# Remote-controlled electric orchard chassis

**Who needs it, and why**
- State fruit research stations test picking machines and need a bare, four-wheeled electric chassis, driven by radio, to carry them between tree rows.
- They buy by tender and repair in their own workshops. Targets must be measurable at acceptance, and bearings, seals and screws must be trade sizes.

**Volume and price**
- 120 a year
- At most €9,000 each, ex works

**What it carries**
- 500 kg, spread over the frame.
- The picking machines stand on legs that leave 300 mm free above the mounting face.
- They fasten with blind M6 inserts: a row of 15 holes, 9 mm across and 100 mm apart, across each end. The rows are 2,350 mm apart.
- Mounting face at most 650 mm above the ground.
- The stations weld on brackets and paint the frame themselves, so it comes unpainted.

**Size**
- At most 1,800 mm wide, 2,700 mm long and 500 kg
- At least 100 mm of ground clearance

**Wheels, from the stations' stores**
- 5.00-12 lug tyres, 560 mm across and 156 mm wide
- Steel wheels for four M12 x 1.5 studs on a 100 mm circle, pilot 60 mm

**Driving, laden on grass**
- 48 V; 3.8 kW of installed motor power
- 4 to 6 km/h on the level
- Climbs 10 % continuously and 25 % briefly
- 3 km on one charge: a hectare of rows
- All wheels keep driving over 50 mm ruts
- Turns with its outermost corner inside a 5 m radius, without tearing the turf

**Safety**
- Stops within 1.5 m on level ground when the radio signal is lost
- An emergency stop on each side
- A parking brake that holds it, laden, on 20 % with at most 250 N of hand force

**Environment**
- Rain, mud and dust, 0 to 40 °C

**Design reasoning**

## What the limits add up to

I size for the heaviest case the brief allows: 500 kg of chassis and 500 kg of payload. That is 2,450 N a wheel, and I take 3 g for bumps. Rolling resistance on grass is assumed to be 8 % of the weight.

- 10 % slope: (0.10 + 0.08) x 9,810 N x 0.28 m = 494 Nm at the wheels.
- 25 % slope: (0.243 + 0.078) x 9,810 x 0.28 = 880 Nm.

## How it drives, turns and follows the ground

| Question | Option | At the limits | Verdict |
|---|---|---|---|
| Drive | One axle | 25 % needs 3.1 kN from about half the weight: friction above 0.6 | Slips on wet grass |
| | Both axles | Friction of 0.33 | Chosen |
| Turning | Skid steering | At friction 0.6, four wheels scrub sideways 780 mm from the middle: 4.6 kNm, or 900 Nm a side | Tears turf |
| | All wheels steer | Tighter than asked; a second steering drive and two more jointed shafts | Loses on price |
| | Front wheels steer | Corner at about 3.9 m | Chosen |
| Ground | Unsprung axles | A 50 mm rut lifts a wheel, and its open differential stops driving | Fails |
| | Leaf springs | All wheels stay loaded | Chosen |

## A frame below 650 mm

The ladder frame is 1,600 x 2,400 mm with its top at 560. The springs hang under the axles. The same pack above them would lift the frame by 126 mm, to 686, and miss the limit.

Nearly every frame member is the same 100 x 50 x 3 tube. With the payload on the two middle beams, each rail pair carries 2,450 N x 515 mm = 1.26 kNm: 30 MPa, or 90 at 3 g, against 235 for S235. The spines and cross members lie flat, which leaves height over the axles.

Each spring has five leaves of 50 x 6, 701 mm between the eyes. Its rate is 8 x 206,000 x 5 x 50 x 6³ / (3 x 701³) = 86 N/mm. The payload presses it down 1,226 / 86 = 14 mm, leaving 16 before the rubber buffers. Fully on them, 47 mm from free, the leaves see 3 x 86 x 47 x 701 / (2 x 5 x 50 x 6²) = 472 MPa, against some 900 for hardened 42CrMo4. A 50 mm rut twists each axle by about 1 degree and takes some 400 N off one wheel, which carries 900 N even unladen.

The axle tubes are 60 x 6. The wheel stands 280 mm outside the spring, so 2,450 x 280 / 12,500 mm³ = 55 MPa, or 165 at 3 g. A 4 mm wall would reach 223 and leave little for braking.

## One drive unit for both axles

Each axle has a 1.5 kW motor: 9.5 Nm rated, 17 peak, 1,500 rpm. Walking pace needs about 32 to 1. A single spur stage with a 17-tooth pinion of module 2 would need a wheel over a metre across. A worm at 60 % efficiency would leave 182 Nm where 247 are needed. Two spur stages, 17 to 95 and 17 to 97, give 31.9 to 1.

| Per axle | Needed | Available |
|---|---|---|
| 10 %, continuous | 247 Nm | 275 Nm |
| 25 %, brief | 440 Nm | 495 Nm |

The largest gear is 198 mm across, and its case clears the ground by 150. The carrier's more heavily loaded 6008 bearing sees about 2.1 kN at rated torque, against a rating near 17 kN.

Both axles share gear case, gears and differential, which halves the patterns and the spares. One case dowel sits in a round hole and the other in a 10 x 8.04 slot, so small errors in their spacing cannot jam the halves.

## Front wheels that drive and steer

Constant-velocity joints sit on the kingpin axes. They allow 40 degrees, so I stop the outer wheel at 30 and the inner one at 33. When the axle rolls on its springs, the drag link adds steer, and the inner wheel can reach 39. True rolling would want 47 inside for 30 outside, so each front wheel slips sideways by about 4.5 degrees at full lock.

An 800 W servo drives a 100 to 1 worm reducer: 180 Nm rated, 300 peak at the drop arm. At standstill on grass (friction 0.5) each wheel resists with 2,450 x 0.5 x 0.09 m = 110 Nm. Through arms of 120 and 143 mm that is 185 Nm straight ahead and about a sixth more at left lock, within the peak.

## Stopping and parking

Spring-applied motor brakes of 16 Nm give 510 Nm an axle, and they close when power fails. The key switch and both stop buttons lie in series with the contactor coil and the controller's interlock. Opening any of them cuts the drives and sets the brakes. A ratchet lever pulls the two rear drum brakes through an equaliser.

## Supply and cables

A 48 V, 30 Ah pack feeds a 150 A fuse, a contactor and a dual motor controller. A separate 12 V battery feeds the controls. All of it stands along the frame's left side, under the machine. Cables to the axles have slack for spring travel.

## Making 120 a year

| Pieces | Material | Process and what it asks |
|---|---|---|
| Frame tubes, posts | S235 | Sawn square, welded |
| Brackets, gussets, seats | S235 plate | Laser cut, some bent |
| Yokes | S235, 12 mm | Laser cut, bent; ears bored in line afterwards |
| Knuckles | S460MC, 10 mm | Laser cut, bent to 15 mm inside; ears bored in line afterwards |
| Flanges, housings, hub carriers | S235 | Turned |
| Leaves | 42CrMo4 | Bent, hardened |
| Gear case halves | A356 | Sand cast with 2 degrees of draft, 6 mm walls; seats and joint milled in one set-up |
| Gears, gear shafts, kingpins | 16MnCr5 | Turned, teeth hobbed, case-hardened, ground |
| Wheel shafts | 42CrMo4 | Ends turned from bright bar, splined |
| Carriers, caps, hubs; drums | Ductile iron; cast iron | Sand cast, turned |
| Steering arms, rods | S355 | Laser cut; sawn tube |
| Power box, lid | DC01, 2 mm | Laser cut, folded, powder coated |
| Spring bushes; kingpin bushes | Acetal; bronze | Turned |
| Pads, gasket | EPDM, foam | Laser cut |

Motors, reducer, brake backplates with their shoes, constant-velocity joints, bevel gears, rod ends, wheels and, apart from the FR4 control board, the electrics are bought.

## Assembly and service

The frame is welded first. Each gear set is built on the bench and closed between its case halves; then come tubes, motor, wheel ends and springs. The steering drive goes on the frame, and the finished axles hang under it by their pivot bolts. Drag link, wheels and electrics follow. With the picking machine off, six lid screws out and the pack's three plugs pulled, the pack lifts out. Four screws release a motor.

## Check against the brief

| Target | Verdict |
|---|---|
| 500 kg payload | Rails, springs and axle tubes hold by calculation; the whole, with the gear cases that join the tubes, is to be load tested. Those cases and the front yokes have to be calculated first |
| Width, length | Met: 1,600 with the wheels straight; 2,400 |
| Mass | About 370 kg estimated; to be weighed |
| Mounting face, hole rows | Met: 560 mm; 15 holes at 100, rows 2,350 apart. The power box and its lid screws end 8 mm ahead of the rear beam, and cables and ties keep off the beam's top. With the box 28 mm further back, its wall would stand 10 mm from the centres of three holes and leave little room for a foot |
| 300 mm under the machine | Met: cables reach about 260 |
| Unpainted frame | Met: left in mill scale |
| Clearance | Met: 150 under the gear cases, before the tyres flatten. The rear motor's leads have only the slack that spring travel needs, as loops of spare length would dip to about 85 when the springs are fully on their buffers. The lowest lead, to the front encoder, then stays at about 158 |
| Wheel fit | Met: four M12 x 1.5 studs on a 100 mm circle, hub pilot 59.9 for 60 |
| 48 V, 3.8 kW | Met: 2 x 1.5 + 0.8 |
| Speed | Met: 47 rpm x 1.76 m = 5 km/h |
| Slopes | Met by calculation, see above |
| 3 km a charge | 1.44 kWh x 0.7 / 785 N = 4.6 km; to be tested, and the machine's own consumption comes off it |
| 50 mm ruts | Met by calculation: 900 - 400 = 500 N stays on the wheel, unladen |
| Turning | Met: 3.9 m by the mean lock, 4.3 by the inner wheel alone; turf wear to be tested |
| Radio loss | 0.5 s delay and braking: about 1 m; to be tested |
| Stop buttons | Met: one each side, under the frame between the wheels |
| Parking | About 190 N estimated; to be tested, also for grip, as the rear wheels alone need a friction of about 0.4 |
| Rain, mud, 0 to 40 °C | To be tested |
| Trade sizes | Met for bearings, screws and most seals; the front axle's flanges are bored for the common 30 x 52 x 7, as 30 x 56 x 8 is harder to find. Missed by the seals on the kingpins: 36 x 46 x 12 is a less common size. A stocked seal that still covers the thrust bearing has to be chosen, which may change the kingpins' collars |
| €9,000 | Not costed, which must be done before release; served by one main tube section, shared drive units, front-only steering and bent-plate knuckles |

Weak spots that are still open:
- Standing on dry concrete (friction 0.8), steering needs 296 Nm straight ahead and more towards the lock, against 300. The chassis should roll while it steers there: the controls must enforce that, or the servo and reducer must grow.
- The joints have 1 degree in hand at worst. The linkage's tolerances have to be added up; if they take more, the lock stops must move in.
- The knuckle's lower ear has the least margin: an estimated 224 MPa at 2 g with a side load, still to be tested, and 3 g could take it to 1.5 x 224 = 336 MPa. S235 would yield there and could let a front wheel fold, so the knuckles are of S460MC: a factor of 460 / 336 = 1.37 at 3 g. This steel wants bends of 1.5 times its thickness, 15 mm inside. They leave the lower ear flat to 33.9 mm from the kingpin's axis, so the kingpins' heads are 67 mm across and seat fully; 72 would overhang by 2. The yokes take the same loads in S235; if their sum comes out too high, their 19.5 mm bends suit S460MC too.
- A laden drop of 100 mm would probably bend the chassis. The stations have to be asked whether they have such steps; if so, axles and buffers must be strengthened.
- The slack of the front motor's leads hangs to about 190 mm above the ground, laden, and can snag on prunings. It needs a guard, which the model lacks.

## Seals for the kingpins

The model that follows still has the 36 x 46 x 12 seals on its kingpins. They hold up its release, because the stations check for trade sizes at acceptance and have to buy the spares.

design.py (build123d, millimetres) builds the pieces and their assembly, and ends with product, the parts list, where each made piece names the folder of its shop programs. Its other words: bodies: what moves as one, the first standing still; joins: how the copies of a body hold; joints: a tree, each at 0 in the pose drawn; stops: copies that meet at the end of a range; loops: pins that close a linkage; couples: gears, screws, belts and cables; followers: pushed along until they touch; rolls: how it runs on the floor; springs: their two ends; cables: drawn only; order: each copy with the way it comes from, and how far; show: about six seconds of the product at work; along: threaded on before the wire is fixed; bends: pressed aside as the other moves; carries: the load of its use; yearly: how many are made in a year; spec: the ratings, loads, sizes and flows of such a product; drives: what moves each axis; tools: tool points with their payload; fills: oil, gas, sand, potting or vacuum in a vessel, not drawn; tolerances: datums, sizes and fits that matter, by piece. Part 1 of 5:

FILE: design.py
"""Electric orchard chassis: a welded ladder frame on two leaf-sprung drive axles, of which the front one steers.
x runs across, y forward, z up. Pieces of the axles have their own z along the axle."""

import functools
import math

from build123d import *
from build123d.topology import topo_explore_connected_faces


def sin(angle):
    return math.sin(math.radians(angle))


def cos(angle):
    return math.cos(math.radians(angle))


def circle_of(count, diameter, first=0, centre=(0, 0)):
    """Places evenly spaced on a pitch circle."""
    return [(centre[0] + diameter / 2 * cos(first + 360 * k / count), centre[1] + diameter / 2 * sin(first + 360 * k / count)) for k in range(count)]


def corners_of(x, y):
    return [(a * x, b * y) for b in (-1, 1) for a in (-1, 1)]


def broken(*corners):
    """A turned outline, (radius, z) from corner to corner; a third figure chamfers that corner."""
    points = []
    for k, (r, z, *edge) in enumerate(corners):
        for other in (corners[k - 1], corners[(k + 1) % len(corners)]) if edge else ():
            way = Vector(other[0] - r, other[1] - z).normalized() * edge[0]
            points.append((r + way.X, z + way.Y))
        if not edge:
            points.append((r, z))
    return points


def ring_outline(outside, inside, length, edge=0.5):
    return broken((inside / 2, 0, edge), (outside / 2, 0, edge), (outside / 2, length, edge), (inside / 2, length, edge))


SIDES = (-1, 1)
PITCH = {3: 0.5, 4: 0.7, 5: 0.8, 6: 1, 8: 1.25, 10: 1.5, 12: 1.75, 16: 2}
CLEARANCE = {3: 3.4, 4: 4.5, 5: 5.5, 6: 6.6, 8: 9, 10: 11, 12: 13}
TAP_DRILL = {4: 3.3, 5: 4.2, 6: 5, 8: 6.8, 10: 8.5}
SEAT = 0.005  # k5 on the radius of a bearing seat
END_FLOAT = 0.15  # behind each bearing of a differential
FINE = 1.5  # pitch of the M20 hub threads, the M12 wheel studs and the M16 cable glands
LEAD_IN = 1  # at the mouths of bearing and seal seats

# Frame
FRAME_W, FRAME_L, TOP = 1600, 2400, 560
TUBE_H, TUBE_B, TUBE_WALL, TUBE_R = 100, 50, 3, 6
UNDERSIDE = TOP - TUBE_H
CAP_T, CAP_LAND = 3, 2
BEAM_L = FRAME_W - 2 * CAP_T
END_Y, MIDDLE_Y, CROSS_Y, RAIL_X = (FRAME_L - TUBE_B) / 2, 265, 700, 435
RAIL_L, TIE_L, CROSS_L = END_Y - MIDDLE_Y - TUBE_B, 2 * MIDDLE_Y - TUBE_B, RAIL_X - (TUBE_B + TUBE_H) / 2
INNER_TIE_X, OUTER_TIE_X = 255, (BEAM_L - TUBE_B) / 2
TIES_X = (-OUTER_TIE_X, -INNER_TIE_X, 0, INNER_TIE_X, OUTER_TIE_X)
DECK_HOLES, DECK_PITCH, DECK_HOLE = 15, 100, 9
VENT = 6  # one under each closed tube
GUSSET, GUSSET_T, GUSSET_CLIP, GUSSET_TOE, GUSSET_INSET = 55, 5, 8, 4, 22

# Wheels: 5.00-12 lug tyres on steel wheels, four M12 studs on PCD 100, pilot 60
AXLE_Y, TRACK, TYRE_D, TYRE_W = 780, 1430, 560, 156
AXLE_Z = TYRE_D / 2
RIM_D, RIM_W, RIM_FLANGE, RIM_WELL, RIM_T, DISC_T = 304, 128, 332, 270, 3, 4
LUGS, LUG_H, LUG_W, LUG_ANGLE = 16, 20, 22, 26
HUB_FACE, HUB_D, HUB_T, HUB_PILOT, STUD_PCD, STUD_SEAT = 730, 128, 10, 60, 100, 13
STUDS = circle_of(4, STUD_PCD, 45)
STUD_GRIP = 0.1  # mean interference of a stud's knurl, which is 13.3 over its crests; drawn plain
STUD_HOLE, NUT_SEAT_H, WHEEL_NUT_AT, WHEEL_NUT_AF, CONE_L = 14.5, 6, 7, 21, 5  # 60 degree seats
AXLE_D, AXLE_WALL = 60, 6

# Leaf springs, hung under the axles
LEAF_W, LEAF_T, LEAF_FLAT, LEAF_R = 50, 6, 100, 1180
LEAF_ARCS = (15, 13, 9.5, 6, 3)  # degrees to each side, from the main leaf down
LEAF_SET = 0.08  # free, each leaf is cambered more by this share: the empty chassis presses it down 3 mm
EYE_BORE, EYE_ARC = 30, 305
EYE_R = (EYE_BORE + LEAF_T) / 2
SEAT_DROP, SEAT_T, SEAT_H, SEAT_L, PAD_L, SEAT_HOLE = 48, 4, 36, 100, 70, 13.5
PACK_TOP = AXLE_Z - SEAT_DROP
PACK_BOTTOM = PACK_TOP - len(LEAF_ARCS) * LEAF_T
EYE_Y = LEAF_FLAT / 2 + (LEAF_R - EYE_R) * sin(LEAF_ARCS[0])
EYE_Z = PACK_TOP - LEAF_T / 2 + LEAF_R - (LEAF_R - EYE_R) * cos(LEAF_ARCS[0])
CENTRE_HOLE = 8.5
U_ROD, U_X, U_LEG, U_THREAD = 12, 32, 107, 40
U_R = (AXLE_D + U_ROD) / 2
CLAMP_W, CLAMP_L, CLAMP_T, CLAMP_HOLE = 100, 108, 10, 18
PIVOT_GAP, PIVOT_HOLE, PLATE_T = 56, 12.5, 5
HANGER_Z, HANGER_L, HANGER_NOSE = 330, 110, 24
SHACKLE_L, SHACKLE_W, SHACKLE_LEAN = 80, 38, 8
PIN_Y, PIN_Z = EYE_Y + SHACKLE_L * sin(SHACKLE_LEAN), EYE_Z + SHACKLE_L * cos(SHACKLE_LEAN)
POST_W, POST_L, POST_END, SLEEVE_D = 40, 60, 335, 42
BUSH_BORE, BUSH_FLANGE, BUSH_LIP, BUSH_L = 16, 38, 2.5, 24
SLEEVE = ring_outline(SLEEVE_D - 0.2, EYE_BORE, LEAF_W)
BUSH = broken((BUSH_BORE / 2, -BUSH_L, 0.5), (EYE_BORE / 2 - 0.1, -BUSH_L, 1), (EYE_BORE / 2 - 0.1, 0), (BUSH_FLANGE / 2, 0), (BUSH_FLANGE / 2, BUSH_LIP, 0.5), (BUSH_BORE / 2, BUSH_LIP, 0.5))
PIVOT_SPACER = ring_outline(BUSH_BORE - 0.2, 12.2, PIVOT_GAP, 0.3)
BUFFER_D, BUFFER_H, BUFFER_GAP, BUFFER_GIVE, WELD_NUT_HOLE = 40, 30, 30, 14, 10.5
STRIKER_Z, STRIKER_L, STRIKER_W = AXLE_Z + SEAT_DROP + BUFFER_H + BUFFER_GAP, 80, 36


def swing(travel):
    """An axle's travel as degrees about its fixed eyes."""
    return round(math.degrees(math.asin(travel / EYE_Y)), 1)


DROOP, BUMP = swing(15), swing(BUFFER_GAP + BUFFER_GIVE)  # on its buffers and at full lock, the axle leaves 8 between tie rod and rails, even when it rises level

# Gear train of each axle: 95/17 x 97/17 = 31.9 to 1. Its stations are the product's x
PINION_TEETH, FIRST_TEETH, FINAL_TEETH, FIRST_MODULE, FINAL_MODULE, BACKLASH = 17, 95, 97, 1.5, 2, 0.12
COUNTER = (-FINAL_MODULE * (PINION_TEETH + FINAL_TEETH) / 2, 0)
INPUT = (COUNTER[0] - FIRST_MODULE * (PINION_TEETH + FIRST_TEETH) / 2, 0)
BEARINGS = {"6203": (17, 40, 12, 24.4, 32.6), "6204": (20, 47, 14, 28.6, 38.4), "6205": (25, 52, 15, 33.6, 43.4), "6008": (40, 68, 15, 49, 59), "hub": (40, 72, 37, 52, 62)}  # bore, outside, width, ring lands
RIGHT_FACE, RIGHT_WALL, SPLIT, LEFT_WALL, LEFT_FACE = -20, -52, -76, -112, -238
FINAL_X, FINAL_W, FIRST_X, FIRST_W = -108, 30, -74, 20
DIFF_X, DIFF_HALF, DIFF_BORE, DIFF_SLOT, DIFF_SLOT_W, DIFF_SLOT_R = -152, 30, 72, 80, 52, 9
CARRIER_D, CARRIER_FLANGE, CARRIER_PCD, CARRIER_T, CARRIER_WALL = 108, 144, 126, 10, 16
CARRIER_NECK, CARRIER_BORE, GEAR_PILOT, SIDE_HUB, SIDE_HUB_L, OIL_WINDOW = 48, 31, 60, 40, 12, 24
CARRIER_BOLTS = circle_of(6, CARRIER_PCD, 30)
CARRIER_JOINT = FINAL_X - CARRIER_T
FINAL_HOLES, FINAL_HOLE = circle_of(6, 130), 24
FIRST_HOLES, FIRST_HOLE = circle_of(6, 86, 30), 24
FINAL_THREAD = 16
CROSS_D, CROSS_PIN_L, LOCK_AT, LOCK_D, LOCK_L = 16, 106, 47, 5, 45
BEVEL_MODULE, SIDE_TEETH, PLANET_TEETH, BEVEL_FACE, THRUST_T = 4, 16, 10, 12, 1
SPLINE_TEETH, SPLINE_MODULE, SPLINE_L, SPLINE_BORE, SPLINE_NECK, SHAFT_D, SHAFT_GAP = 26, 1, 31, 24.6, 23, 30, 10
SPLINE_TIP = SPLINE_MODULE * (SPLINE_TEETH + 2) / 2  # it passes the seals' lips with 1 to spare
LAND_D, LAND_L = 29.9, 20  # hardened and plunge ground under each seal, DIN 3760
SPIGOT_L, FLANGE_D, FLANGE_T, FLANGE_PCD, FLANGE_BORE = 10, 124, 12, 100, 40
NECK_ROOT, NECK_END, WELD_BEVEL, BACKING_L = 76, 40, 5, 6  # the tube is butt welded to a tapered neck, over a backing spigot
SHAFT_SEAL, AXLE_SEAL, YOKE_SEAL = (52, 7), (47, 7), (42, 7)  # outside, width
FLANGE_BOLTS = circle_of(5, FLANGE_PCD)
LEFT_JOURNAL, RIGHT_JOURNAL = LEFT_FACE + SPIGOT_L, RIGHT_FACE - SPIGOT_L
INPUT_END, INPUT_STUB, INPUT_KEY_X = 18, 16, 2
KEYS = {"input": (5, 5, 22, 3), "counter": (8, 7, 18, 4), "steering": (8, 7, 80, 4)}  # DIN 6885 A: width, height, length, depth in the shaft
KEYWAY_TOP = 3.3  # depth of an 8 mm keyway in its hub

CARRIER = broken((CARRIER_BORE / 2, LEFT_JOURNAL, 0.5), (20 + SEAT, LEFT_JOURNAL, 1), (20 + SEAT, LEFT_JOURNAL + 15), (CARRIER_NECK / 2, LEFT_JOURNAL + 15, 0.5), (CARRIER_NECK / 2, DIFF_X - DIFF_HALF - CARRIER_WALL, 2),
                 (CARRIER_D / 2, DIFF_X - DIFF_HALF - CARRIER_WALL, 6), (CARRIER_D / 2, CARRIER_JOINT - CARRIER_T), (CARRIER_FLANGE / 2, CARRIER_JOINT - CARRIER_T, 1), (CARRIER_FLANGE / 2, CARRIER_JOINT, 0.5),
                 (DIFF_BORE / 2, CARRIER_JOINT, 0.5), (DIFF_BORE / 2, DIFF_X - DIFF_HALF), (SIDE_HUB / 2, DIFF_X - DIFF_HALF, 0.5), (SIDE_HUB / 2, DIFF_X - DIFF_HALF - SIDE_HUB_L), (CARRIER_BORE / 2, DIFF_X - DIFF_HALF - SIDE_HUB_L))
CARRIER_CAP = broken((SIDE_HUB / 2, DIFF_X + DIFF_HALF, 0.5), (DIFF_BORE / 2 - 0.02, DIFF_X + DIFF_HALF, 0.5), (DIFF_BORE / 2 - 0.02, CARRIER_JOINT), (CARRIER_FLANGE / 2, CARRIER_JOINT, 0.5), (CARRIER_FLANGE / 2, FINAL_X, 0.5),
                     (GEAR_PILOT / 2 - 0.02, FINAL_X), (GEAR_PILOT / 2 - 0.02, FINAL_X + FINAL_W, 1), (CARRIER_NECK / 2, FINAL_X + FINAL_W, 2), (CARRIER_NECK / 2, RIGHT_JOURNAL - 15, 0.5), (20 + SEAT, RIGHT_JOURNAL - 15), (20 + SEAT, RIGHT_JOURNAL, 1),
                     (CARRIER_BORE / 2, RIGHT_JOURNAL, 0.5), (CARRIER_BORE / 2, DIFF_X + DIFF_HALF + SIDE_HUB_L), (SIDE_HUB / 2, DIFF_X + DIFF_HALF + SIDE_HUB_L))
FINAL_BLANK = ring_outline(FINAL_MODULE * (FINAL_TEETH + 2), GEAR_PILOT, FINAL_W, 0.8)
FIRST_TIP, FIRST_BORE, FIRST_HUB = FIRST_MODULE * (FIRST_TEETH + 2) / 2, 25, RIGHT_WALL - FIRST_X
FIRST_SEAT = FIRST_BORE + 0.03  # the press fit carries the torque, and the key backs it
FIRST_BLANK = broken((FIRST_BORE / 2, 0, 0.5), (FIRST_TIP, 0, 0.8), (FIRST_TIP, FIRST_W, 0.8), (18, FIRST_W), (18, FIRST_HUB, 0.5), (FIRST_BORE / 2, FIRST_HUB, 0.5))
COUNTER_TIP, COUNTER_TEETH = FINAL_MODULE * (PINION_TEETH + 2) / 2, (FINAL_X - 1, FINAL_X + FINAL_W + 1)
COUNTERSHAFT = broken((0, LEFT_WALL - 14), (10 + SEAT, LEFT_WALL - 14, 1), (10 + SEAT, LEFT_WALL), (13, LEFT_WALL), (13, COUNTER_TEETH[0]), (COUNTER_TIP, COUNTER_TEETH[0], 0.8), (COUNTER_TIP, COUNTER_TEETH[1], 0.8), (14.25, COUNTER_TEETH[1]),
                      (14.25, FIRST_X), (FIRST_SEAT / 2, FIRST_X), (FIRST_SEAT / 2, RIGHT_WALL - 0.5, 0.5), (10 + SEAT, RIGHT_WALL - 0.5), (10 + SEAT, RIGHT_WALL + 14, 1), (0, RIGHT_WALL + 14))
INPUT_TIP, INPUT_TEETH = FIRST_MODULE * (PINION_TEETH + 2) / 2, (FIRST_X - 1, RIGHT_WALL)
INPUT_SHAFT = broken((0, LEFT_WALL - 12), (8.5 + SEAT, LEFT_WALL - 12, 1), (8.5 + SEAT, LEFT_WALL), (10.5, LEFT_WALL), (10.5, INPUT_TEETH[0]), (INPUT_TIP, INPUT_TEETH[0], 0.8), (INPUT_TIP, RIGHT_WALL, 0.8), (10 + SEAT, RIGHT_WALL),
                     (10 + SEAT, RIGHT_FACE, 1), (INPUT_STUB / 2 - 0.01, RIGHT_FACE), (INPUT_STUB / 2 - 0.01, INPUT_END, 1), (0, INPUT_END))
CROSS_PIN = broken((0, -CROSS_PIN_L / 2), (CROSS_D / 2 - 0.02, -CROSS_PIN_L / 2, 1), (CROSS_D / 2 - 0.02, CROSS_PIN_L / 2, 1), (0, CROSS_PIN_L / 2))
TUBE_SPIGOT, SHAFT_SEAL_AT = AXLE_D / 2 - AXLE_WALL - 0.2, 1 - SPIGOT_L
AXLE_FLANGE = broken((SHAFT_SEAL[0] / 2, END_FLOAT - SPIGOT_L, 0.5), (33.97, END_FLOAT - SPIGOT_L, 1), (33.97, 0), (FLANGE_D / 2, 0, 0.5), (FLANGE_D / 2, FLANGE_T, 1), (NECK_ROOT / 2, FLANGE_T, 3),
                     (AXLE_D / 2, NECK_END - WELD_BEVEL), (AXLE_D / 2 - WELD_BEVEL, NECK_END), (TUBE_SPIGOT, NECK_END), (TUBE_SPIGOT, NECK_END + BACKING_L, 1), (FLANGE_BORE / 2, NECK_END + BACKING_L, 1),
                     (FLANGE_BORE / 2, SHAFT_SEAL_AT + SHAFT_SEAL[1]), (SHAFT_SEAL[0] / 2, SHAFT_SEAL_AT + SHAFT_SEAL[1]))

# Gear case, sand cast; z = 0 on its joint
CASE_R, NOSE_R, CASE_WALL, DRAFT, CASE_FILLET, ROOT_FILLET = 112, 66, 6, 2, 3, 2
LEFT_FLOOR, RIGHT_FLOOR = 8, 12  # the right one carries the axle's bending without ribs
LUG_R, LUG_OUT, LEFT_LUG, RIGHT_LUG, SPOT_FACE = 12, 11, 13, 18, 2
MOTOR_PCD, MOTOR_PILOT, MOTOR_RECESS, INPUT_SEAL = 156, 80, 4, (20, 40, 7)
MOTOR_BOLTS = circle_of(4, MOTOR_PCD, 45, INPUT)
CASE_FLANK = 90 + math.degrees(math.asin((CASE_R - NOSE_R) / -INPUT[0]))  # direction in which the straight walls face
ROUND_LUG, FLANK_LUGS = 36, (8, 142)  # degrees round the final gear, and places along the straight walls: the tie rod sweeps between these two
CASE_BOLTS = [*[((CASE_R + LUG_OUT) * cos(ROUND_LUG), s * (CASE_R + LUG_OUT) * sin(ROUND_LUG)) for s in SIDES],
              *[((CASE_R + LUG_OUT) * cos(CASE_FLANK) - along * sin(CASE_FLANK), s * ((CASE_R + LUG_OUT) * sin(CASE_FLANK) + along * cos(CASE_FLANK))) for along in FLANK_LUGS for s in SIDES], *MOTOR_BOLTS[1:3]]
CASE_DOWELS = [(CASE_R + LUG_OUT, 0), (INPUT[0] - NOSE_R - LUG_OUT, 0)]
SLOT_DOWEL, NOSE_DOWEL = CASE_DOWELS  # the nose dowel locates the left half; the other only clocks it
DOWEL_SLOT, SLOT_BAND = (10, 8.04), 0.01  # along and across the line of the dowels, and plus or minus on each flank
BELL_ROOT, BELL_END, BELL_MOUTH, BELL_THROAT, BELL_BOSS = 90, 64, 82, 59, 32
RIBS, RIB_T = (-90, -30, 30, 90), 8
DRAIN, FILLER, PLUG_RING = (0, -84), (84, 0), (14, 10.2, 1)
BREATHER_AT, BREATHER_DEPTH = (0, 109, 34), 14
CASE_THREAD = 20

# Wheel ends; their stations count from the middle of the axle
BACKPLATE, HOUSING_AT, HOUSING_D, HOUSING_FLANGE, BRAKE_PCD = 664, 620, 68, 110, 90
BRAKE_BOLTS = circle_of(4, BRAKE_PCD, 45)
HOUSING_L = BACKPLATE - HOUSING_AT
HOUSING = broken((20, -10, 0.5), (TUBE_SPIGOT, -10, 1), (TUBE_SPIGOT, 0), (HOUSING_D / 2, 0, 1), (HOUSING_D / 2, HOUSING_L - 10, 1.5), (HOUSING_FLANGE / 2, HOUSING_L - 10, 0.5), (HOUSING_FLANGE / 2, HOUSING_L, 0.5),
                 (26, HOUSING_L, 0.5), (26, HOUSING_L - 15), (23.5, HOUSING_L - 15, 0.5), (23.5, HOUSING_L - 25), (20, HOUSING_L - 25))
CASE_FACES = {-1: -LEFT_FACE, 1: RIGHT_FACE}
TUBE_STARTS = {side: CASE_FACES[side] + NECK_END for side in SIDES}
AXLE_SEAL_AT = BACKPLATE - 25
DRUM_BORE, DRUM_D, DRUM_RIB, DRUM_WEB, DRUM_H = 160, 176, 182, 6, 59
DRUM = broken((DRUM_BORE / 2, 0, 1), (DRUM_RIB / 2, 0, 1), (DRUM_RIB / 2, 10), (DRUM_D / 2, 13), (DRUM_D / 2, DRUM_H, 3), (HUB_PILOT / 2, DRUM_H, 0.5), (HUB_PILOT / 2, DRUM_H - DRUM_WEB, 0.5), (DRUM_BORE / 2, DRUM_H - DRUM_WEB, 2))
HUB_SHOULDER, HUB_L, HUB_SEAT, HUB_THREAD = 36, 74, 72, 32
HUB_BORE, HUB_GUIDE, HUB_NECK, HUB_SPLINE_AT, HUB_SPLINE_BORE, HUB_TEETH, HUB_MODULE = 25, 20, 21, 40, 22, 29, 0.8  # a plain seat centres the hub, and splines drive it
HUB_TIP = HUB_MODULE * (HUB_TEETH + 2) / 2
HUB_WASHER, CASTLE_H, CASTLE_SLOT, SPLIT_PIN, SPLIT_PIN_AT = (37, 21, 3), 22, (4.5, 6), 4, 96
HUB_FLANGE = HUB_FACE - DRUM_WEB - BACKPLATE
HUB_PRESS = 0.008  # on the radius, in and round the hub bearing: seats k5 and N6
HUB = broken((HUB_BORE / 2, 0, 0.5), (20 + HUB_PRESS, 0, 1), (20 + HUB_PRESS, HUB_SHOULDER), (25, HUB_SHOULDER, 0.5), (25, HUB_FLANGE - HUB_T, 3), (HUB_D / 2, HUB_FLANGE - HUB_T, 1), (HUB_D / 2, HUB_FLANGE, 0.5),
             (HUB_PILOT / 2 - 0.05, HUB_FLANGE), (HUB_PILOT / 2 - 0.05, HUB_L, 1), (HUB_SPLINE_BORE / 2, HUB_L, 0.5), (HUB_SPLINE_BORE / 2, HUB_SPLINE_AT), (HUB_BORE / 2, HUB_SPLINE_AT - 2))
SHAFT_END = BACKPLATE + HUB_SEAT + HUB_THREAD
SHAFT_STARTS = {side: side * DIFF_X + SHAFT_GAP for side in SIDES}
CAM_AT, CAM_ARM, CAM_T, CAM_L, ANCHOR_D = 67, 50, 12, 24, 20
SHOE_AT, SHOE_W, SHOE_RIM, SHOE_WEB, SHOE_INSIDE, LINING_GAP, SHOE_HOOK = 27, 30, 6, 4, 56, 0.4, (46, 43)
SHOE_SWING = 0.4  # degrees about the anchor, until the lining presses on the drum


def threaded_end(d, pitch, start, end):
    """The corners of a thread with its relief, from the shoulder to the tip."""
    return [(d / 2 - 0.75 * pitch, start), (d / 2 - 0.75 * pitch, start + 2 * pitch), (d / 2, start + 2.75 * pitch), (d / 2, end, 0.8 * pitch), (0, end)]


SPLINED_END = [(0, 0), (SPLINE_TIP, 0, 1.5), (SPLINE_TIP, SPLINE_L), (SPLINE_NECK / 2, SPLINE_L + 3.5), (SPLINE_NECK / 2, SPLINE_L + 16), (SHAFT_D / 2, SPLINE_L + 24)]


def hub_end(hub):
    """The corners of a shaft in a hub that begins at z = hub: seat, run-out of the hob, splines and thread."""
    return [(HUB_BORE / 2 - 0.01, hub + HUB_GUIDE), (HUB_NECK / 2, hub + HUB_GUIDE + 4), (HUB_NECK / 2, hub + HUB_SPLINE_AT - 4), (HUB_TIP, hub + HUB_SPLINE_AT), (HUB_TIP, hub + HUB_SEAT, 1),
            *threaded_end(20, FINE, hub + HUB_SEAT, hub + HUB_SEAT + HUB_THREAD)]


def half_shaft_outline(side):
    hub = BACKPLATE - SHAFT_STARTS[side]
    return broken(*SPLINED_END, (SHAFT_D / 2, hub - 15), (HUB_BORE / 2 + SEAT, hub - 15), (HUB_BORE / 2 + SEAT, hub - 0.5), (HUB_BORE / 2 - 0.01, hub), *hub_end(hub))


def seal_land(side, station, seal):
    """From and to, along a shaft, for a seal that begins at this station."""
    middle = station + seal[1] / 2 - SHAFT_STARTS[side]
    return middle - LAND_L / 2, middle + LAND_L / 2


# Traction motors
MOTOR_D, STATOR_D, SHIELD_L, STATOR_L, BRAKE_L, ENCODER_D, ENCODER_L, MOTOR_FLANGE_T = 138, 126, 82, 145, 59, 90, 27, 12
TAIL_AT = SHIELD_L + STATOR_L
THROUGH_BOLTS, THROUGH_LUG, SHIELD_FLUTES = circle_of(4, 132, 60), 14, 24
RELEASE_AT, RELEASE_L, RELEASE_W, RELEASE_T, RELEASE_SWING = TAIL_AT + 30, 100, 12, 4, 25  # hand release of the brake

# Front wheel ends and steering
KINGPIN_X, KINGPIN_LEAN, KINGPIN_D, KINGPIN_COLLAR, KINGPIN_HEAD, KINGPIN_PCD = 615, 6, 20, 36, 67, 54
KINGPIN_BOLTS, ARM_PINS = circle_of(4, KINGPIN_PCD, 45), circle_of(2, KINGPIN_PCD, 90)
SPRING_PIN, SPRING_PIN_L = 8, 35  # ISO 8752
LOWER_HEAD, UPPER_HEAD, KINGPIN_SPIGOT = 10, 15, 4
YOKE_T, YOKE_R, YOKE_W, YOKE_NOSE, YOKE_REACH, YOKE_GAP, YOKE_FACING = 12, 19.5, 108, 28, 52, 86, 48
YOKE_HALF, KING_BUSH_D, THRUST_H, SHIM_T = YOKE_GAP / 2 + YOKE_T, 25, 10, 1  # the shims are chosen to centre the joint and leave 0.1 of end play
YOKE_CUT, EAR_CUT, DUST_SEAL_H = 1.5, 1, 12  # the ears of yoke and knuckle are faced square to the kingpin after bending
THRUST_AT = YOKE_HALF - YOKE_CUT
BUSH_PRESS = 0.06  # the bore closes by as much when the bush is pressed in
KING_BUSH = ring_outline(KING_BUSH_D + BUSH_PRESS, KINGPIN_D + BUSH_PRESS, YOKE_T - YOKE_CUT - 0.5)
FRONT_TUBE_END = KINGPIN_X - (YOKE_REACH + YOKE_T) / cos(KINGPIN_LEAN)
YOKE_SEAL_AT = KINGPIN_X - (YOKE_REACH + YOKE_T / 2) / cos(KINGPIN_LEAN) - YOKE_SEAL[1] / 2
FRONT_HUB_AT = HUB_FACE - HUB_FLANGE
HUB_BEARING_AT = FRONT_HUB_AT + HUB_SHOULDER - BEARINGS["hub"][2]
KNUCKLE_T, KNUCKLE_R, KNUCKLE_W, KNUCKLE_NOSE, KNUCKLE_BORE, KNUCKLE_RECESS = 10, 15, 116, 36, 62, 3  # S460MC wants bends of 1.5 times its thickness; the kingpins' heads just seat beside them
EAR_AT = THRUST_AT + DUST_SEAL_H  # from the axle to each ear of the knuckle
EAR_FACE = EAR_AT + KNUCKLE_T - EAR_CUT
HEAD_AT = EAR_FACE + SHIM_T
COLLAR_L, KINGPIN_L = HEAD_AT - THRUST_AT - THRUST_H, HEAD_AT - YOKE_GAP / 2
GREASE_AT = (COLLAR_L + THRUST_H / 2, KINGPIN_L - YOKE_T / 2)  # outlets in the thrust bearing and in the bush
KNUCKLE_FACE = HUB_BEARING_AT + KNUCKLE_RECESS
HUB_CARRIER_L, HUB_CARRIER_T, HUB_CARRIER_PCD = 38, 12, 100
HUB_CARRIER_BOLTS = [(side * HUB_CARRIER_PCD / 2 * sin(30), way * HUB_CARRIER_PCD / 2 * cos(30)) for side, way in corners_of(1, 1)]
HUB_CARRIER = broken((36 - HUB_PRESS, 0, 0.5), (60, 0, 0.5), (60, HUB_CARRIER_T, 1), (42, HUB_CARRIER_T, 1.5), (42, HUB_CARRIER_L, 1.5), (KNUCKLE_BORE / 2 + 1, HUB_CARRIER_L, 0.5), (KNUCKLE_BORE / 2 + 1, HUB_CARRIER_L - 4), (36 - HUB_PRESS, HUB_CARRIER_L - 4))
RACE_R, RACE_W, CAGE_R, CAGE_W, BELL_R, BELL_COLLAR, JOINT_BALL, JOINT_MOUTH = 23.5, 26, 27.5, 15, 35, 52, 12, 65  # Rzeppa joint; its mouth in degrees from the axis
RING_AT, RING_D, RING_WIRE, RING_GROOVE, GROOVE_W = 9, 25, 1.6, 21.2, 2  # the snap ring that holds the shaft in the race
BOOT, BOOT_WALL = [(37.5, 5), (37.5, -7), (39, -13), (32, -20), (35, -26), (23, -31), (27, -37), (17.5, -41), (17.5, -48)], 3
STUB_COLLAR, STUB_HUB = HUB_BEARING_AT - KINGPIN_X, FRONT_HUB_AT - KINGPIN_X
JOINT_SPLINES, JOINT_NECK = (-19, 14), (-40, -33)  # from the joint's centre


def front_shaft_outline(side):
    shoulder, neck, start, end = (KINGPIN_X - SHAFT_STARTS[side] + z for z in (*JOINT_NECK, *JOINT_SPLINES))
    return broken(*SPLINED_END, (SHAFT_D / 2, shoulder), (SPLINE_NECK / 2, neck), (SPLINE_NECK / 2, start + 0.5), (SPLINE_TIP, start + 4), (SPLINE_TIP, end, 1.5), (0, end))


def front_lands(side):
    return seal_land(side, CASE_FACES[side] + SHAFT_SEAL_AT, SHAFT_SEAL), seal_land(side, YOKE_SEAL_AT, YOKE_SEAL)


def kingpin_outline(head, spigot=0):
    top = [(0, -head - spigot), (KINGPIN_D / 2, -head - spigot, 0.5), (KINGPIN_D / 2, -head)] if spigot else [(0, -head)]
    return broken(*top, (KINGPIN_HEAD / 2, -head, 1), (KINGPIN_HEAD / 2, 0, 0.5), (KINGPIN_COLLAR / 2 - 0.01, 0), (KINGPIN_COLLAR / 2 - 0.01, COLLAR_L, 0.5),
                  (KINGPIN_D / 2 - 0.02, COLLAR_L), (KINGPIN_D / 2 - 0.02, KINGPIN_L, 1), (0, KINGPIN_L))


ARM_T, ARM_Z, ARM_RING, ARM_EYE, EYE_HOLE = 10, HEAD_AT + UPPER_HEAD, 38, 17, 12.2
TIE_BALL, DRAG_BALL, BALL_RISE, BALL_D = (-18, -130), (0, 143), 14, 22.2
ROD_D, ROD_WALL, JOINT_REACH, ROD_START, ROD_COLLAR, ROD_THREAD = 22, 2.5, 50, 74, 8, 36  # each end sets 5 either way
ROD_END = broken((0, -15), (ROD_D / 2 - ROD_WALL - 0.2, -15, 1), (ROD_D / 2 - ROD_WALL - 0.2, 0), (ROD_D / 2, 0, 1), (ROD_D / 2, ROD_COLLAR, 1), *threaded_end(12, PITCH[12], ROD_COLLAR, ROD_COLLAR + ROD_THREAD))
STEER_AT = (-270, 895, 486)  # laden, the drag link lies level, so that bumps hardly steer
STEER_RANGE = (-42, 35)  # right and left lock: both turn the outer wheel 30 degrees and the inner one 33, which leaves room for the axle to roll
STEER_LIFT = swing(5)  # of the front axle at full lock
WORM_OFFSET, WORM_RATIO, REDUCER_HALF, REDUCER_R, REDUCER_TOP, REDUCER_PILOT, REDUCER_PCD, REDUCER_BORE, QUILL_HALF = 75, 100, 56, 86, 112, 95, 115, 28, 60  # size 75 worm reducer
REDUCER_BOLTS = circle_of(8, REDUCER_PCD, 45)
SERVO_W, SERVO_L, SERVO_CAP, SERVO_PCD, SERVO_PILOT, SERVO_SHAFT = 110, 150, 35, 130, 95, 19  # 110 flange
SERVO_BOLTS, SERVO_SEAMS = circle_of(4, SERVO_PCD, 45), (28, 117)
BRACKET_T, DROP_L, DROP_HUB, DROP_EYE, DROP_AT, STEER_END = 8, 120, 28, 19, -74, 92
LOCK_STOP_D, LOCK_STOP_L, LOCK_STOP_REACH = 20, -REDUCER_HALF - DROP_AT + ARM_T, 75
STEERING_SHAFT = broken((0, DROP_AT - ARM_T - 4), (REDUCER_BORE / 2 - 0.15, DROP_AT - ARM_T - 4, 1), (REDUCER_BORE / 2 - 0.15, DROP_AT), (18, DROP_AT, 0.5), (18, -QUILL_HALF, 0.5), (REDUCER_BORE / 2 - 0.01, -QUILL_HALF),
                        (REDUCER_BORE / 2 - 0.01, QUILL_HALF - 2, 1), *threaded_end(16, PITCH[16], QUILL_HALF - 2, STEER_END))
END_WASHER = (44, 17, 8)
MAGNET, MAGNET_SUNK = 6, 3  # magnetised across; half of it stands clear of the steel
SENSOR_AT, SENSOR_H, SENSOR_SCREWS, THIN_T = STEER_END + MAGNET - MAGNET_SUNK + 1.5, 14, [(0, -17), (0, 17)], 3
DRIVER_X, DRIVER_Z, DRIVER_SIZE, DRIVER_SCREW = -320, 644, (50, 104, 105), 62

# Parking brake
LEVER_Y, LEVER_Z, LEVER_ANGLE, LEVER_L, LEVER_PITCH, LEVER_STOP = -660, 402, 152, 260, 48, 80
LEVER_BITE, LEVER_SWING = 9.3, 40  # the linings meet the drums after 7 mm of cable; the ratchet runs on to 30 mm, for stretch and wear
LEVER_BRACKET_L, LEVER_BRACKET_W = 100, 38
LEVER_ARM, EQUALISER_AT, EQUALISER_L, CABLE_Z, BRAKE_CABLE = 44, 18, 24, -14, 5
LEVER_CABLES = [LEVER_ARM + side * EQUALISER_L / 2 for side in SIDES]
ABUTMENT, ADJUSTER_L, ADJUSTER_OUT = (40, 48), 30, 12
GUIDE_X, GUIDE_T, GUIDE_RISE, GUIDE_SCREWS, GUIDE_HOLES, GUIDE_OFFSET = 103, 6, 135, [(0, 62), (0, 122)], (100, 84), 17

# Electrics
BOX_AT, BOX_W, BOX_D, BOX_H, SHEET = (-425, -1020), 244, 234, 180, 2
BEARER_W, BEARER_LAND = 36, 14
BOX_BOLTS = [(x, y) for y in (-70, 52) for x in (-95, 95)]
LID_RIM, LID_PLAY, LID_SCREW_DROP, LID_SCREWS_X = 24, 3, 13, (-84, 0, 84)  # by the play at the sides, the lid's corners drip outside the walls
GASKET_T, GASKET_SQUEEZED, GASKET_W, SEAM_BEAD = 5, 3.5, 10, 8
WALL_H = BOX_H - SHEET - GASKET_SQUEEZED
CLINCH = {3: 4.2, 4: 5.4, 6: 8.7}  # holes for self-clinching fasteners
GLAND_HOLE = 16.4
LID_GLANDS, REAR_GLANDS = [(96, -2), (96, -38), (22, -30)], [(20, 45), (55, 45), (90, 45)]
KEY_AT, KEY_HOLE, CLIP_AT, CLIP_DROP = (82, -78), 19.4, (42, 148), 11
STOP_Y, STOP_DROP, STOP_HOLE, STOP_PLATE = -90, 30, 22.4, 56  # a stop button at each side, between the wheels
HANDLE_AT, HANDLE_SCREWS = (4, -72), [(-30, 0), (30, 0)]
RECEIVER_AT, RECEIVER_SCREWS = (-97, 12), [(0, -44), (0, 44)]
PLUG_AT, PLUG_SCREWS, LEAD_HOLE = (-2, 20), [(-38, 0), (38, 0)], 12
PACK_SIZE, MAT_T, PACK_PAD_T, PARTITION_Y, PARTITION_W, PARTITION_H, PARTITION_FOOT, SHELF_W, SHELF_D = (232, 137, 116), 10, 6, 32, 232, 110, 34, 118, 78
FOAM_T, FOAM_SQUEEZED, FOAM_L, FOAM_W, FOAM_Z = 6, 4, 66, 16, 70
PACK_SOCKETS, PACK_SIGNAL, SOCKET_D, SOCKET_H, PLUG_TAIL = [(-98, -2), (-98, -46)], (70, 50), 18, 12, (30, 16)
PACK_HOLDERS, PACK_HOLDER_H = [(-48, -18), (28, -95)], BOX_H - 2 * SHEET - MAT_T - PACK_SIZE[2] - 0.7 * FOAM_T
BOARD_AT, BOARD_SIZE, BOARD_HOLES, STANDOFF_L = (-60, 66), (100, 70, 1.6), corners_of(45, 30), 10
BOARD_SOCKETS = {"battery": (-31, -26), "converter": (-19, -26), "right stop": (-5, -26), "left stop": (8, -26), "steering": (27, -26), "contactor": (42, 10), "receiver": (27, 26), "traction": (-4, 26), "key": (-27, 26)}
CONVERTER_AT, CONTACTOR_AT, FUSE_AT, CHARGING_FUSE_AT = (52, 48), (41, 32), (41, 80), (64, 105)  # the first on the partition's web, the others on its shelf
HOLDER_TAB, HOLDER_H, HOLDER_LEADS = 2, 20, (-39, -17)  # holders of the branch fuses
CONTACTOR_SCREWS, CONVERTER_SCREWS, FUSE_SCREWS = [(-29, 0), (29, 0)], [(-36, 0), (36, 0)], [(-29, 0), (29, 0)]
CONTROLLER_AT, CONTROLLER_BASE, CONTROLLER_COVER = (-465, -385), (256, 360, 12), (208, 276, 72)
CONTROLLER_BOLTS = [(x, y) for y in (-155, 65) for x in (-116, 116)]
SUPPLY_POSTS, PHASE_POSTS, FRONT_POSTS = [(-84, 15), (-84, -65)], [(84, 75), (84, 0), (84, -75)], [(0, 114), (33, 114), (66, 114)]
COVER_SCREWS, COVER_SINK = corners_of(86, 120), 2
BATTERY_AT, BATTERY_SIZE = (-322, 233), (223, 121, 170)  # 6-EVF-45
BATTERY_INSET, TRAY_LIP, ROD_X, ROD_Y, ROD_LAND, CLAMP_BOLT_L = 2, 40, 25, 64, 12, 190
TRAY_W = BATTERY_SIZE[0] + 2 * (FOAM_SQUEEZED - BATTERY_INSET)


# Sketches and features that many pieces use

def half_section(outline):
    with BuildSketch(Plane.XZ) as section:
        Polygon(*outline, align=None)
    return section.sketch


def boss(d, z0, z1, *spots, mode=Mode.ADD):
    with Locations(*[(x, y, (z0 + z1) / 2) for x, y in spots or [(0, 0)]]):
        Cylinder(d / 2, abs(z1 - z0), mode=mode)


def bore(d, z0, z1, *spots):
    boss(d, z0, z1, *spots, mode=Mode.SUBTRACT)


def tapped(d, mouth, bottom, *spots):
    """Blind threads, drilled three pitches deeper."""
    bore(d, mouth, bottom, *spots)
    bore(TAP_DRILL[d], bottom, bottom + math.copysign(3 * PITCH[d], bottom - mouth), *spots)


def lead_in(d, mouth, inward, *spots, size=LEAD_IN):
    """The chamfer of a bore that runs from its mouth along inward, +1 or -1."""
    with Locations(*[(x, y, mouth + inward * size) for x, y in spots or [(0, 0)]]):
        Cone(*(d / 2 + size, d / 2 - size)[::inward], 2 * size, mode=Mode.SUBTRACT)


def pin(d, start, end, mode=Mode.ADD):
    """A cylinder from point to point."""
    start, end = Vector(start), Vector(end)
    with Locations(Plane((start + end) / 2, z_dir=end - start)):
        Cylinder(d / 2, (end - start).length, mode=mode)


def hole(d, start, end):
    pin(d, start, end, Mode.SUBTRACT)


def block(x0, x1, y0, y1, z0, z1, mode=Mode.ADD):
    with Locations(((x0 + x1) / 2, (y0 + y1) / 2, (z0 + z1) / 2)):
        Box(abs(x1 - x0), abs(y1 - y0), abs(z1 - z0), mode=mode)


def rounded(w, h, r, z=0, at=(0, 0)):
    with BuildSketch(Plane.XY.offset(z)) as outline:
        with Locations(at):
            RectangleRounded(w, h, r)
    return outline.sketch


def hexagon(across_flats, z=0):
    with BuildSketch(Plane.XY.offset(z)) as outline:
        RegularPolygon(across_flats / 2, 6, major_radius=False)
    return outline.sketch


def tube_section(w, h):
    with BuildSketch() as section:
        RectangleRounded(w, h, TUBE_R)
        RectangleRounded(w - 2 * TUBE_WALL, h - 2 * TUBE_WALL, TUBE_R - TUBE_WALL, mode=Mode.SUBTRACT)
    return section.sketch


def folded(middle, thickness, radius, plane=Plane.XZ):
    """The section of bent sheet, from the corners of its middle line."""
    with BuildSketch(plane) as section:
        with BuildLine():
            FilletPolyline(*middle, radius=radius + thickness / 2)
        trace(line_width=thickness)
    return section.sketch


def channel(width, height, thickness, radius=None, plane=Plane.XZ):
    """A U with its back on z = 0; width is the outside."""
    x = (width - thickness) / 2
    return folded([(-x, height), (-x, thickness / 2), (x, thickness / 2), (x, height)], thickness, radius or thickness, plane)


def belt_round(first, first_r, second, second_r, plane=Plane.XY):
    """The outline of two circles and their outer tangents."""
    first, second = Vector(first), Vector(second)
    way = (second - first).normalized()
    turn = math.degrees(math.acos((first_r - second_r) / (second - first).length))
    left, right = way.rotate(Axis.Z, turn), way.rotate(Axis.Z, -turn)
    with BuildSketch(plane) as outline:
        with BuildLine():
            ThreePointArc(first + left * first_r, first - way * first_r, first + right * first_r)
            Line(first + right * first_r, second + right * second_r)
            ThreePointArc(second + right * second_r, second + way * second_r, second + left * second_r)
            Line(second + left * second_r, first + left * first_r)
        make_face()
    return outline.sketch


def flank(module, teeth, backlash, root, tip):
    """Points (radius, degrees from the tooth's middle) up a 20 degree involute flank."""
    pitch = module * teeth / 2
    base = pitch * cos(20)
    roll = lambda r: math.tan(angle := math.acos(min(base / r, 1))) - angle
    start = max(base, root)
    radii = [start + (tip - start) * f for f in (0, 0.1, 0.3, 0.6, 1)]
    return [(r, math.degrees((math.pi * module / 2 - backlash) / (2 * pitch) + roll(pitch) - roll(r))) for r in radii]


def tooth_edges(module, teeth, backlash, root, tip):
    """One tooth on +x, from root to root."""
    points = flank(module, teeth, backlash, root, tip)
    at = lambda point, side: Vector(point[0] * cos(point[1]), side * point[0] * sin(point[1]))
    rising, falling = [at(point, -1) for point in points], [at(point, 1) for point in points[::-1]]
    edges = [Edge.make_spline(rising), Edge.make_three_point_arc(rising[-1], (tip, 0), falling[0]), Edge.make_spline(falling)]
    if root < points[0][0]:
        edges = [Edge.make_line(at((root, points[0][1]), -1), rising[0]), *edges, Edge.make_line(falling[-1], at((root, points[0][1]), 1))]
    return edges


def gear_outline(module, teeth, backlash=BACKLASH, grown=0):
    root, tip = module * (teeth / 2 - 1.25) + grown, module * (teeth / 2 + 1) + grown
    tooth = tooth_edges(module, teeth, backlash, root, tip)
    tooth.append(Edge.make_three_point_arc(tooth[-1] @ 1, Vector(root, 0).rotate(Axis.Z, 180 / teeth), (tooth[0] @ 0).rotate(Axis.Z, 360 / teeth)))
    return Wire([edge.rotate(Axis.Z, 360 * k / teeth) for k in range(teeth) for edge in tooth])


def cut_teeth(module, teeth, z0, z1):
    gaps = Face(Wire.make_circle(module * (teeth / 2 + 2)), [gear_outline(module, teeth)])
    extrude(Pos(0, 0, z0) * gaps, z1 - z0, dir=(0, 0, 1), mode=Mode.SUBTRACT)


def spline_way(module, teeth):
    """The outline of inner splines."""
    return gear_outline(module, teeth, -0.02, 0.05)


def groove(d, z0, z1):
    """Takes a shaft down to d."""
    revolve(half_section([(d / 2, z0), (d, z0), (d, z1), (d / 2, z1)]), Axis.Z, mode=Mode.SUBTRACT)


def key_outline(kind, x=0, z=0):
    width, _, length, _ = KEYS[kind]
    with BuildSketch(Plane.YZ.offset(x)) as outline:
        with Locations((0, z)):
            SlotOverall(length, width, rotation=90)
    return outline.sketch


def keyseat(kind, shaft_d, z):
    extrude(key_outline(kind, shaft_d / 2 - KEYS[kind][3], z), KEYS[kind][1], mode=Mode.SUBTRACT)


def keyway(bore_d, z0, z1, width=8, depth=KEYWAY_TOP):
    block(0, bore_d / 2 + depth, -width / 2, width / 2, z0, z1, Mode.SUBTRACT)


# Frame: the tubes lie along their own z, with the 100 mm side along y

def frame_tube(length):
    extrude(tube_section(TUBE_B, TUBE_H), length / 2, both=True)


def vent(across):
    hole(VENT, Vector(across) * 0.8, Vector(across) * 1.1)


UPRIGHT_VENT, FLAT_VENT = (0, -TUBE_H / 2, 0), (-TUBE_B / 2, 0, 0)
DECK_Z = [(k - (DECK_HOLES - 1) / 2) * DECK_PITCH for k in range(DECK_HOLES)]


def make_end_beam():
    with BuildPart() as beam:
        frame_tube(BEAM_L)
        with Locations(*[Plane((0, TUBE_H / 2, z), z_dir=(0, 1, 0)) for z in DECK_Z]):
            Hole(DECK_HOLE / 2, 2 * TUBE_WALL)
        vent(UPRIGHT_VENT)
    return beam.part


def make_middle_beam():
    with BuildPart() as beam:
        frame_tube(BEAM_L)
        vent(UPRIGHT_VENT)
    return beam.part


def make_rail():
    with BuildPart() as rail:
        frame_tube(RAIL_L)
        vent(UPRIGHT_VENT)
    return rail.part


def make_middle_tie():
    with BuildPart() as tie:
        frame_tube(TIE_L)
        vent(UPRIGHT_VENT)
    return tie.part


def make_spine():
    with BuildPart() as spine:
        frame_tube(RAIL_L)
        vent(FLAT_VENT)
    return spine.part


def make_cross_member():
    with BuildPart() as member:
        frame_tube(CROSS_L)
        vent(FLAT_VENT)
    return member.part


def make_end_cap():
    with BuildPart() as cap:
        extrude(rounded(TUBE_B - 2 * CAP_LAND, TUBE_H - 2 * CAP_LAND, TUBE_R - CAP_LAND), CAP_T)
    return cap.part


def make_gusset():
    with BuildPart() as gusset:
        with BuildSketch():
            Polygon((GUSSET_CLIP, 0), (GUSSET, 0), (GUSSET, GUSSET_TOE), (GUSSET_TOE, GUSSET), (0, GUSSET), (0, GUSSET_CLIP), align=None)
        extrude(amount=GUSSET_T)
    return gusset.part


# Suspension

def make_hanger_post():
    with BuildPart() as post:
        extrude(tube_section(TUBE_B, TUBE_H), UNDERSIDE - HANGER_Z)
    return post.part

def make_spring_hanger():
    eye = HANGER_Z - EYE_Z
    with BuildPart() as hanger:
        extrude(channel(PIVOT_GAP + 2 * PLATE_T, eye + HANGER_NOSE, PLATE_T, 1.2 * PLATE_T), HANGER_L / 2, both=True)
        with BuildSketch(Plane.YZ) as cheek:
            Polygon(*[(side * y, z) for side in SIDES for y, z in [(HANGER_L / 2, 0), (HANGER_L / 2, 28), (HANGER_NOSE, eye + HANGER_NOSE)][::side]], align=None)
            fillet(cheek.vertices().group_by(Axis.Y)[-1], 12)
            with Locations((0, eye)):
                Circle(PIVOT_HOLE / 2, mode=Mode.SUBTRACT)
        extrude(amount=PIVOT_GAP, both=True, mode=Mode.INTERSECT)
        bore(VENT, 0, PLATE_T)
    return hanger.part


def make_shackle_post():
    with BuildPart() as post:
        extrude(tube_section(POST_W, POST_L), UNDERSIDE - POST_END)
        hole(SLEEVE_D, (-POST_W, 0, PIN_Z - POST_END), (POST_W, 0, PIN_Z - POST_END))
    return post.part


def make_shackle_sleeve():
    with BuildPart() as sleeve:
        revolve(half_section(SLEEVE), Axis.Z)
    return sleeve.part


def make_shackle_plate():
    with BuildPart() as plate:
        with BuildSketch():
            SlotCenterToCenter(SHACKLE_L, SHACKLE_W)
            with GridLocations(SHACKLE_L, 0, 2, 1):
                Circle(PIVOT_HOLE / 2, mode=Mode.SUBTRACT)
        extrude(amount=PLATE_T)
    return plate.part


def make_spring_bush():
    with BuildPart() as bush:
        revolve(half_section(BUSH), Axis.Z)
    return bush.part


def make_pivot_spacer():
    with BuildPart() as spacer:
        revolve(half_section(PIVOT_SPACER), Axis.Z)
    return spacer.part


def leaf_section(number):
    """A leaf from the side: flat under the seat, cambered beyond it; the main leaf ends in rolled eyes."""
    with BuildSketch(Plane.YZ) as section:
        with BuildLine():
            Line((-LEAF_FLAT / 2, 0), (LEAF_FLAT / 2, 0))
            for side in SIDES:
                camber = JernArc((side * LEAF_FLAT / 2, 0), (side, 0), LEAF_R + number * LEAF_T, side * LEAF_ARCS[number])
                if number == 0:
                    JernArc(camber @ 1, (side * cos(LEAF_ARCS[0]), sin(LEAF_ARCS[0])), EYE_R, side * EYE_ARC)
        trace(line_width=LEAF_T)
    return section.sketch


def make_leaf(number):
    with BuildPart() as leaf:
        extrude(leaf_section(number), LEAF_W / 2, both=True)
        bore(CENTRE_HOLE, -LEAF_T, LEAF_T)
    return leaf.part


def make_main_leaf():
    return make_leaf(0)


def make_second_leaf():
    return make_leaf(1)


def make_third_leaf():
    return make_leaf(2)


def make_fourth_leaf():
    return make_leaf(3)


def make_fifth_leaf():
    return make_leaf(4)


def saddle(length):
    extrude(channel(LEAF_W, SEAT_H, SEAT_T), length / 2, both=True)
    hole(AXLE_D, (-LEAF_W, 0, SEAT_DROP), (LEAF_W, 0, SEAT_DROP))


def make_spring_seat():
    with BuildPart() as seat:
        saddle(SEAT_L)
        bore(SEAT_HOLE, 0, SEAT_T)
    return seat.part


def make_buffer_pad():
    with BuildPart() as pad:
        saddle(PAD_L)
        bore(WELD_NUT_HOLE, 0, SEAT_T)
    return pad.part


def make_striker():
    with BuildPart() as striker:
        extrude(channel(STRIKER_L, UNDERSIDE - STRIKER_Z, PLATE_T, 1.2 * PLATE_T), STRIKER_W / 2, both=True)
    return striker.part


def make_u_bolt():
    with BuildPart() as u_bolt:
        with BuildLine(Plane.YZ):
            Line((-U_R, -U_LEG), (-U_R, 0))
            ThreePointArc((-U_R, 0), (0, U_R), (U_R, 0))
            Line((U_R, 0), (U_R, -U_LEG))
        with BuildSketch(Plane.XY.offset(-U_LEG)):
            with Locations((0, -U_R)):
                Circle(U_ROD / 2)
        sweep()
    return u_bolt.part


def make_clamp_plate():
    with BuildPart() as plate:
        extrude(rounded(CLAMP_W, CLAMP_L, 12), CLAMP_T)
        bore(CLEARANCE[U_ROD], 0, CLAMP_T, *corners_of(U_X, U_R))
        bore(CLAMP_HOLE, 0, CLAMP_T)
    return plate.part


def make_buffer():
    with BuildPart() as buffer:
        revolve(half_section(broken((0, -10), (4, -10), (4, 0), (BUFFER_D / 2, 0), (BUFFER_D / 2, 8), (BUFFER_D / 2 - 5, BUFFER_H, 3), (0, BUFFER_H))), Axis.Z)
    return buffer.part


# Gear case: both halves have the joint on z = 0, the right one above it and the left one below

def case_outline(inset, z=0):
    return belt_round((0, 0), CASE_R - inset, INPUT, NOSE_R - inset, Plane.XY.offset(z))


def drafted(d, z0, z1, *spots, mode=Mode.ADD):
    """A cast boss or pocket, d across at z0, that narrows toward z1."""
    small = d / 2 - abs(z1 - z0) * math.tan(math.radians(DRAFT))
    with Locations(*[(x, y, (z0 + z1) / 2) for x, y in spots or [(0, 0)]]):
        Cone(*(d / 2, small)[::1 if z1 > z0 else -1], abs(z1 - z0), mode=mode)


def case_lugs(spots, z0, z1):
    """Lugs that grow out of the wall."""
    for spot in spots:
        root = Vector(spot) - Vector(min(max(spot[0], INPUT[0]), 0), 0)
        extrude(belt_round(spot, LUG_R, Vector(spot) - root.normalized() * 22, LUG_R + 7, Plane.XY.offset(z0)), abs(z1 - z0), dir=(0, 0, math.copysign(1, z1 - z0)), taper=DRAFT)


def inside_corners(edges):
    return [edge for edge in edges if len(topo_explore_connected_faces(edge)) == 2 and edge.is_interior]


@functools.cache
def right_case_casting(stock=0):
    """The right half as cast; stock is left on its two faces."""
    face, wall = RIGHT_FACE - SPLIT, RIGHT_WALL - SPLIT
    with BuildPart() as room:
        extrude(case_outline(CASE_WALL, -1), face - RIGHT_FLOOR + 1, taper=DRAFT)
        fillet(room.edges().group_by(Axis.Z)[-1], 2 * CASE_FILLET)
        for d, height, spots in ((128, wall, [(0, 0)]), (68, wall, [COUNTER, INPUT]), (28, wall + 5, [MOTOR_BOLTS[0], MOTOR_BOLTS[3]]), (28, face - 18, [DRAIN, FILLER]),
                                 (26, BREATHER_AT[2] - 9, [(0, BREATHER_AT[1] - 2)])):
            drafted(d, face, height, *spots, mode=Mode.SUBTRACT)
    with BuildPart() as case:
        extrude(case_outline(0), face + stock, taper=DRAFT)
        case_lugs(CASE_BOLTS[:6] + CASE_DOWELS, 0, RIGHT_LUG)
        case_lugs(CASE_BOLTS[6:], 0, face + stock)
        add(room.part, mode=Mode.SUBTRACT)
        fillet(inside_corners(edge for edge in case.edges() if all(abs(v.Z - face + RIGHT_FLOOR) < 0.01 for v in edge.vertices())), ROOT_FILLET)
        if stock:
            extrude(case.faces().sort_by(Axis.Z)[0], stock)
    return case.part


def make_right_case():
    face, wall = RIGHT_FACE - SPLIT, RIGHT_WALL - SPLIT
    with BuildPart() as case:
        add(right_case_casting())
        bore(68, wall - 1, face)
        bore(47, wall - 1, wall + 14.2, COUNTER, INPUT)
        bore(40, wall, wall + 16, COUNTER)
        bore(36, wall, face, INPUT)
        bore(INPUT_SEAL[1], face, face - MOTOR_RECESS - INPUT_SEAL[2] - 1, INPUT)
        bore(MOTOR_PILOT, face, face - MOTOR_RECESS, INPUT)
        tapped(10, face, face - CASE_THREAD, *FLANGE_BOLTS)
        tapped(8, face, face - 16, *MOTOR_BOLTS)
        bore(10, face, face - 20, DRAIN, FILLER)
        bore(8, 0, RIGHT_LUG, *CASE_BOLTS[:6])
        tapped(8, 0, CASE_THREAD, *CASE_BOLTS[6:])
        bore(8, 0, RIGHT_LUG, *CASE_DOWELS)
        lead_in(68, wall, 1)
        lead_in(47, wall, 1, COUNTER, INPUT)
        lead_in(68, face, -1)
        lead_in(MOTOR_PILOT, face, -1, INPUT)
        lead_in(INPUT_SEAL[1], face - MOTOR_RECESS, -1, INPUT)
        lead_in(8, 0, 1, *CASE_DOWELS, size=LEAD_IN / 2)
        hole(8, BREATHER_AT, Vector(BREATHER_AT) - (0, BREATHER_DEPTH + 2, 0))
        hole(16, BREATHER_AT, Vector(BREATHER_AT) + (0, 5, 0))
    return case.part


@functools.cache
def left_case_casting(stock=0):
    """The left half as cast, with the ribbed bell of the differential."""
    face, wall = LEFT_FACE - SPLIT, LEFT_WALL - SPLIT
    floor = wall - LEFT_FLOOR
    with BuildPart() as room:
        extrude(case_outline(CASE_WALL, 1), 1 - wall, dir=(0, 0, -1), taper=DRAFT)
        fillet(room.edges().group_by(Axis.Z)[0], CASE_FILLET)
        revolve(half_section([(0, wall + 1), (BELL_MOUTH, wall + 1), (BELL_THROAT, face + BELL_BOSS + 4), (BELL_THROAT - 5, face + BELL_BOSS), (0, face + BELL_BOSS)]), Axis.Z)
    with BuildPart() as case:
        extrude(case_outline(0), -floor, dir=(0, 0, -1), taper=DRAFT)
        fillet(case.edges().group_by(Axis.Z)[0], 2 * CASE_FILLET)
        case_lugs(CASE_BOLTS + CASE_DOWELS, 0, -LEFT_LUG)
        revolve(half_section([(0, floor + 1), (BELL_ROOT, floor + 1), (BELL_END, face - stock), (0, face - stock)]), Axis.Z)
        drafted(64, floor + 1, wall - 24, COUNTER)
        drafted(56, floor + 1, wall - 22, INPUT)
        for angle in RIBS:
            ribs = [Rot(0, 0, angle) * rounded(2 * reach, width, 2, z, (40, 0)) for reach, width, z in ((CASE_R - 49, RIB_T + 2, floor + 1), (BELL_END - 38, RIB_T - 3, face + 12))]
            loft(ribs, ruled=True)
        add(room.part, mode=Mode.SUBTRACT)
        fillet(inside_corners(edge for edge in case.edges() if all(face + 1 < v.Z < floor + 0.01 for v in edge.vertices())), ROOT_FILLET)
        if stock:
            extrude(case.faces().sort_by(Axis.Z)[-1], stock)
    return case.part
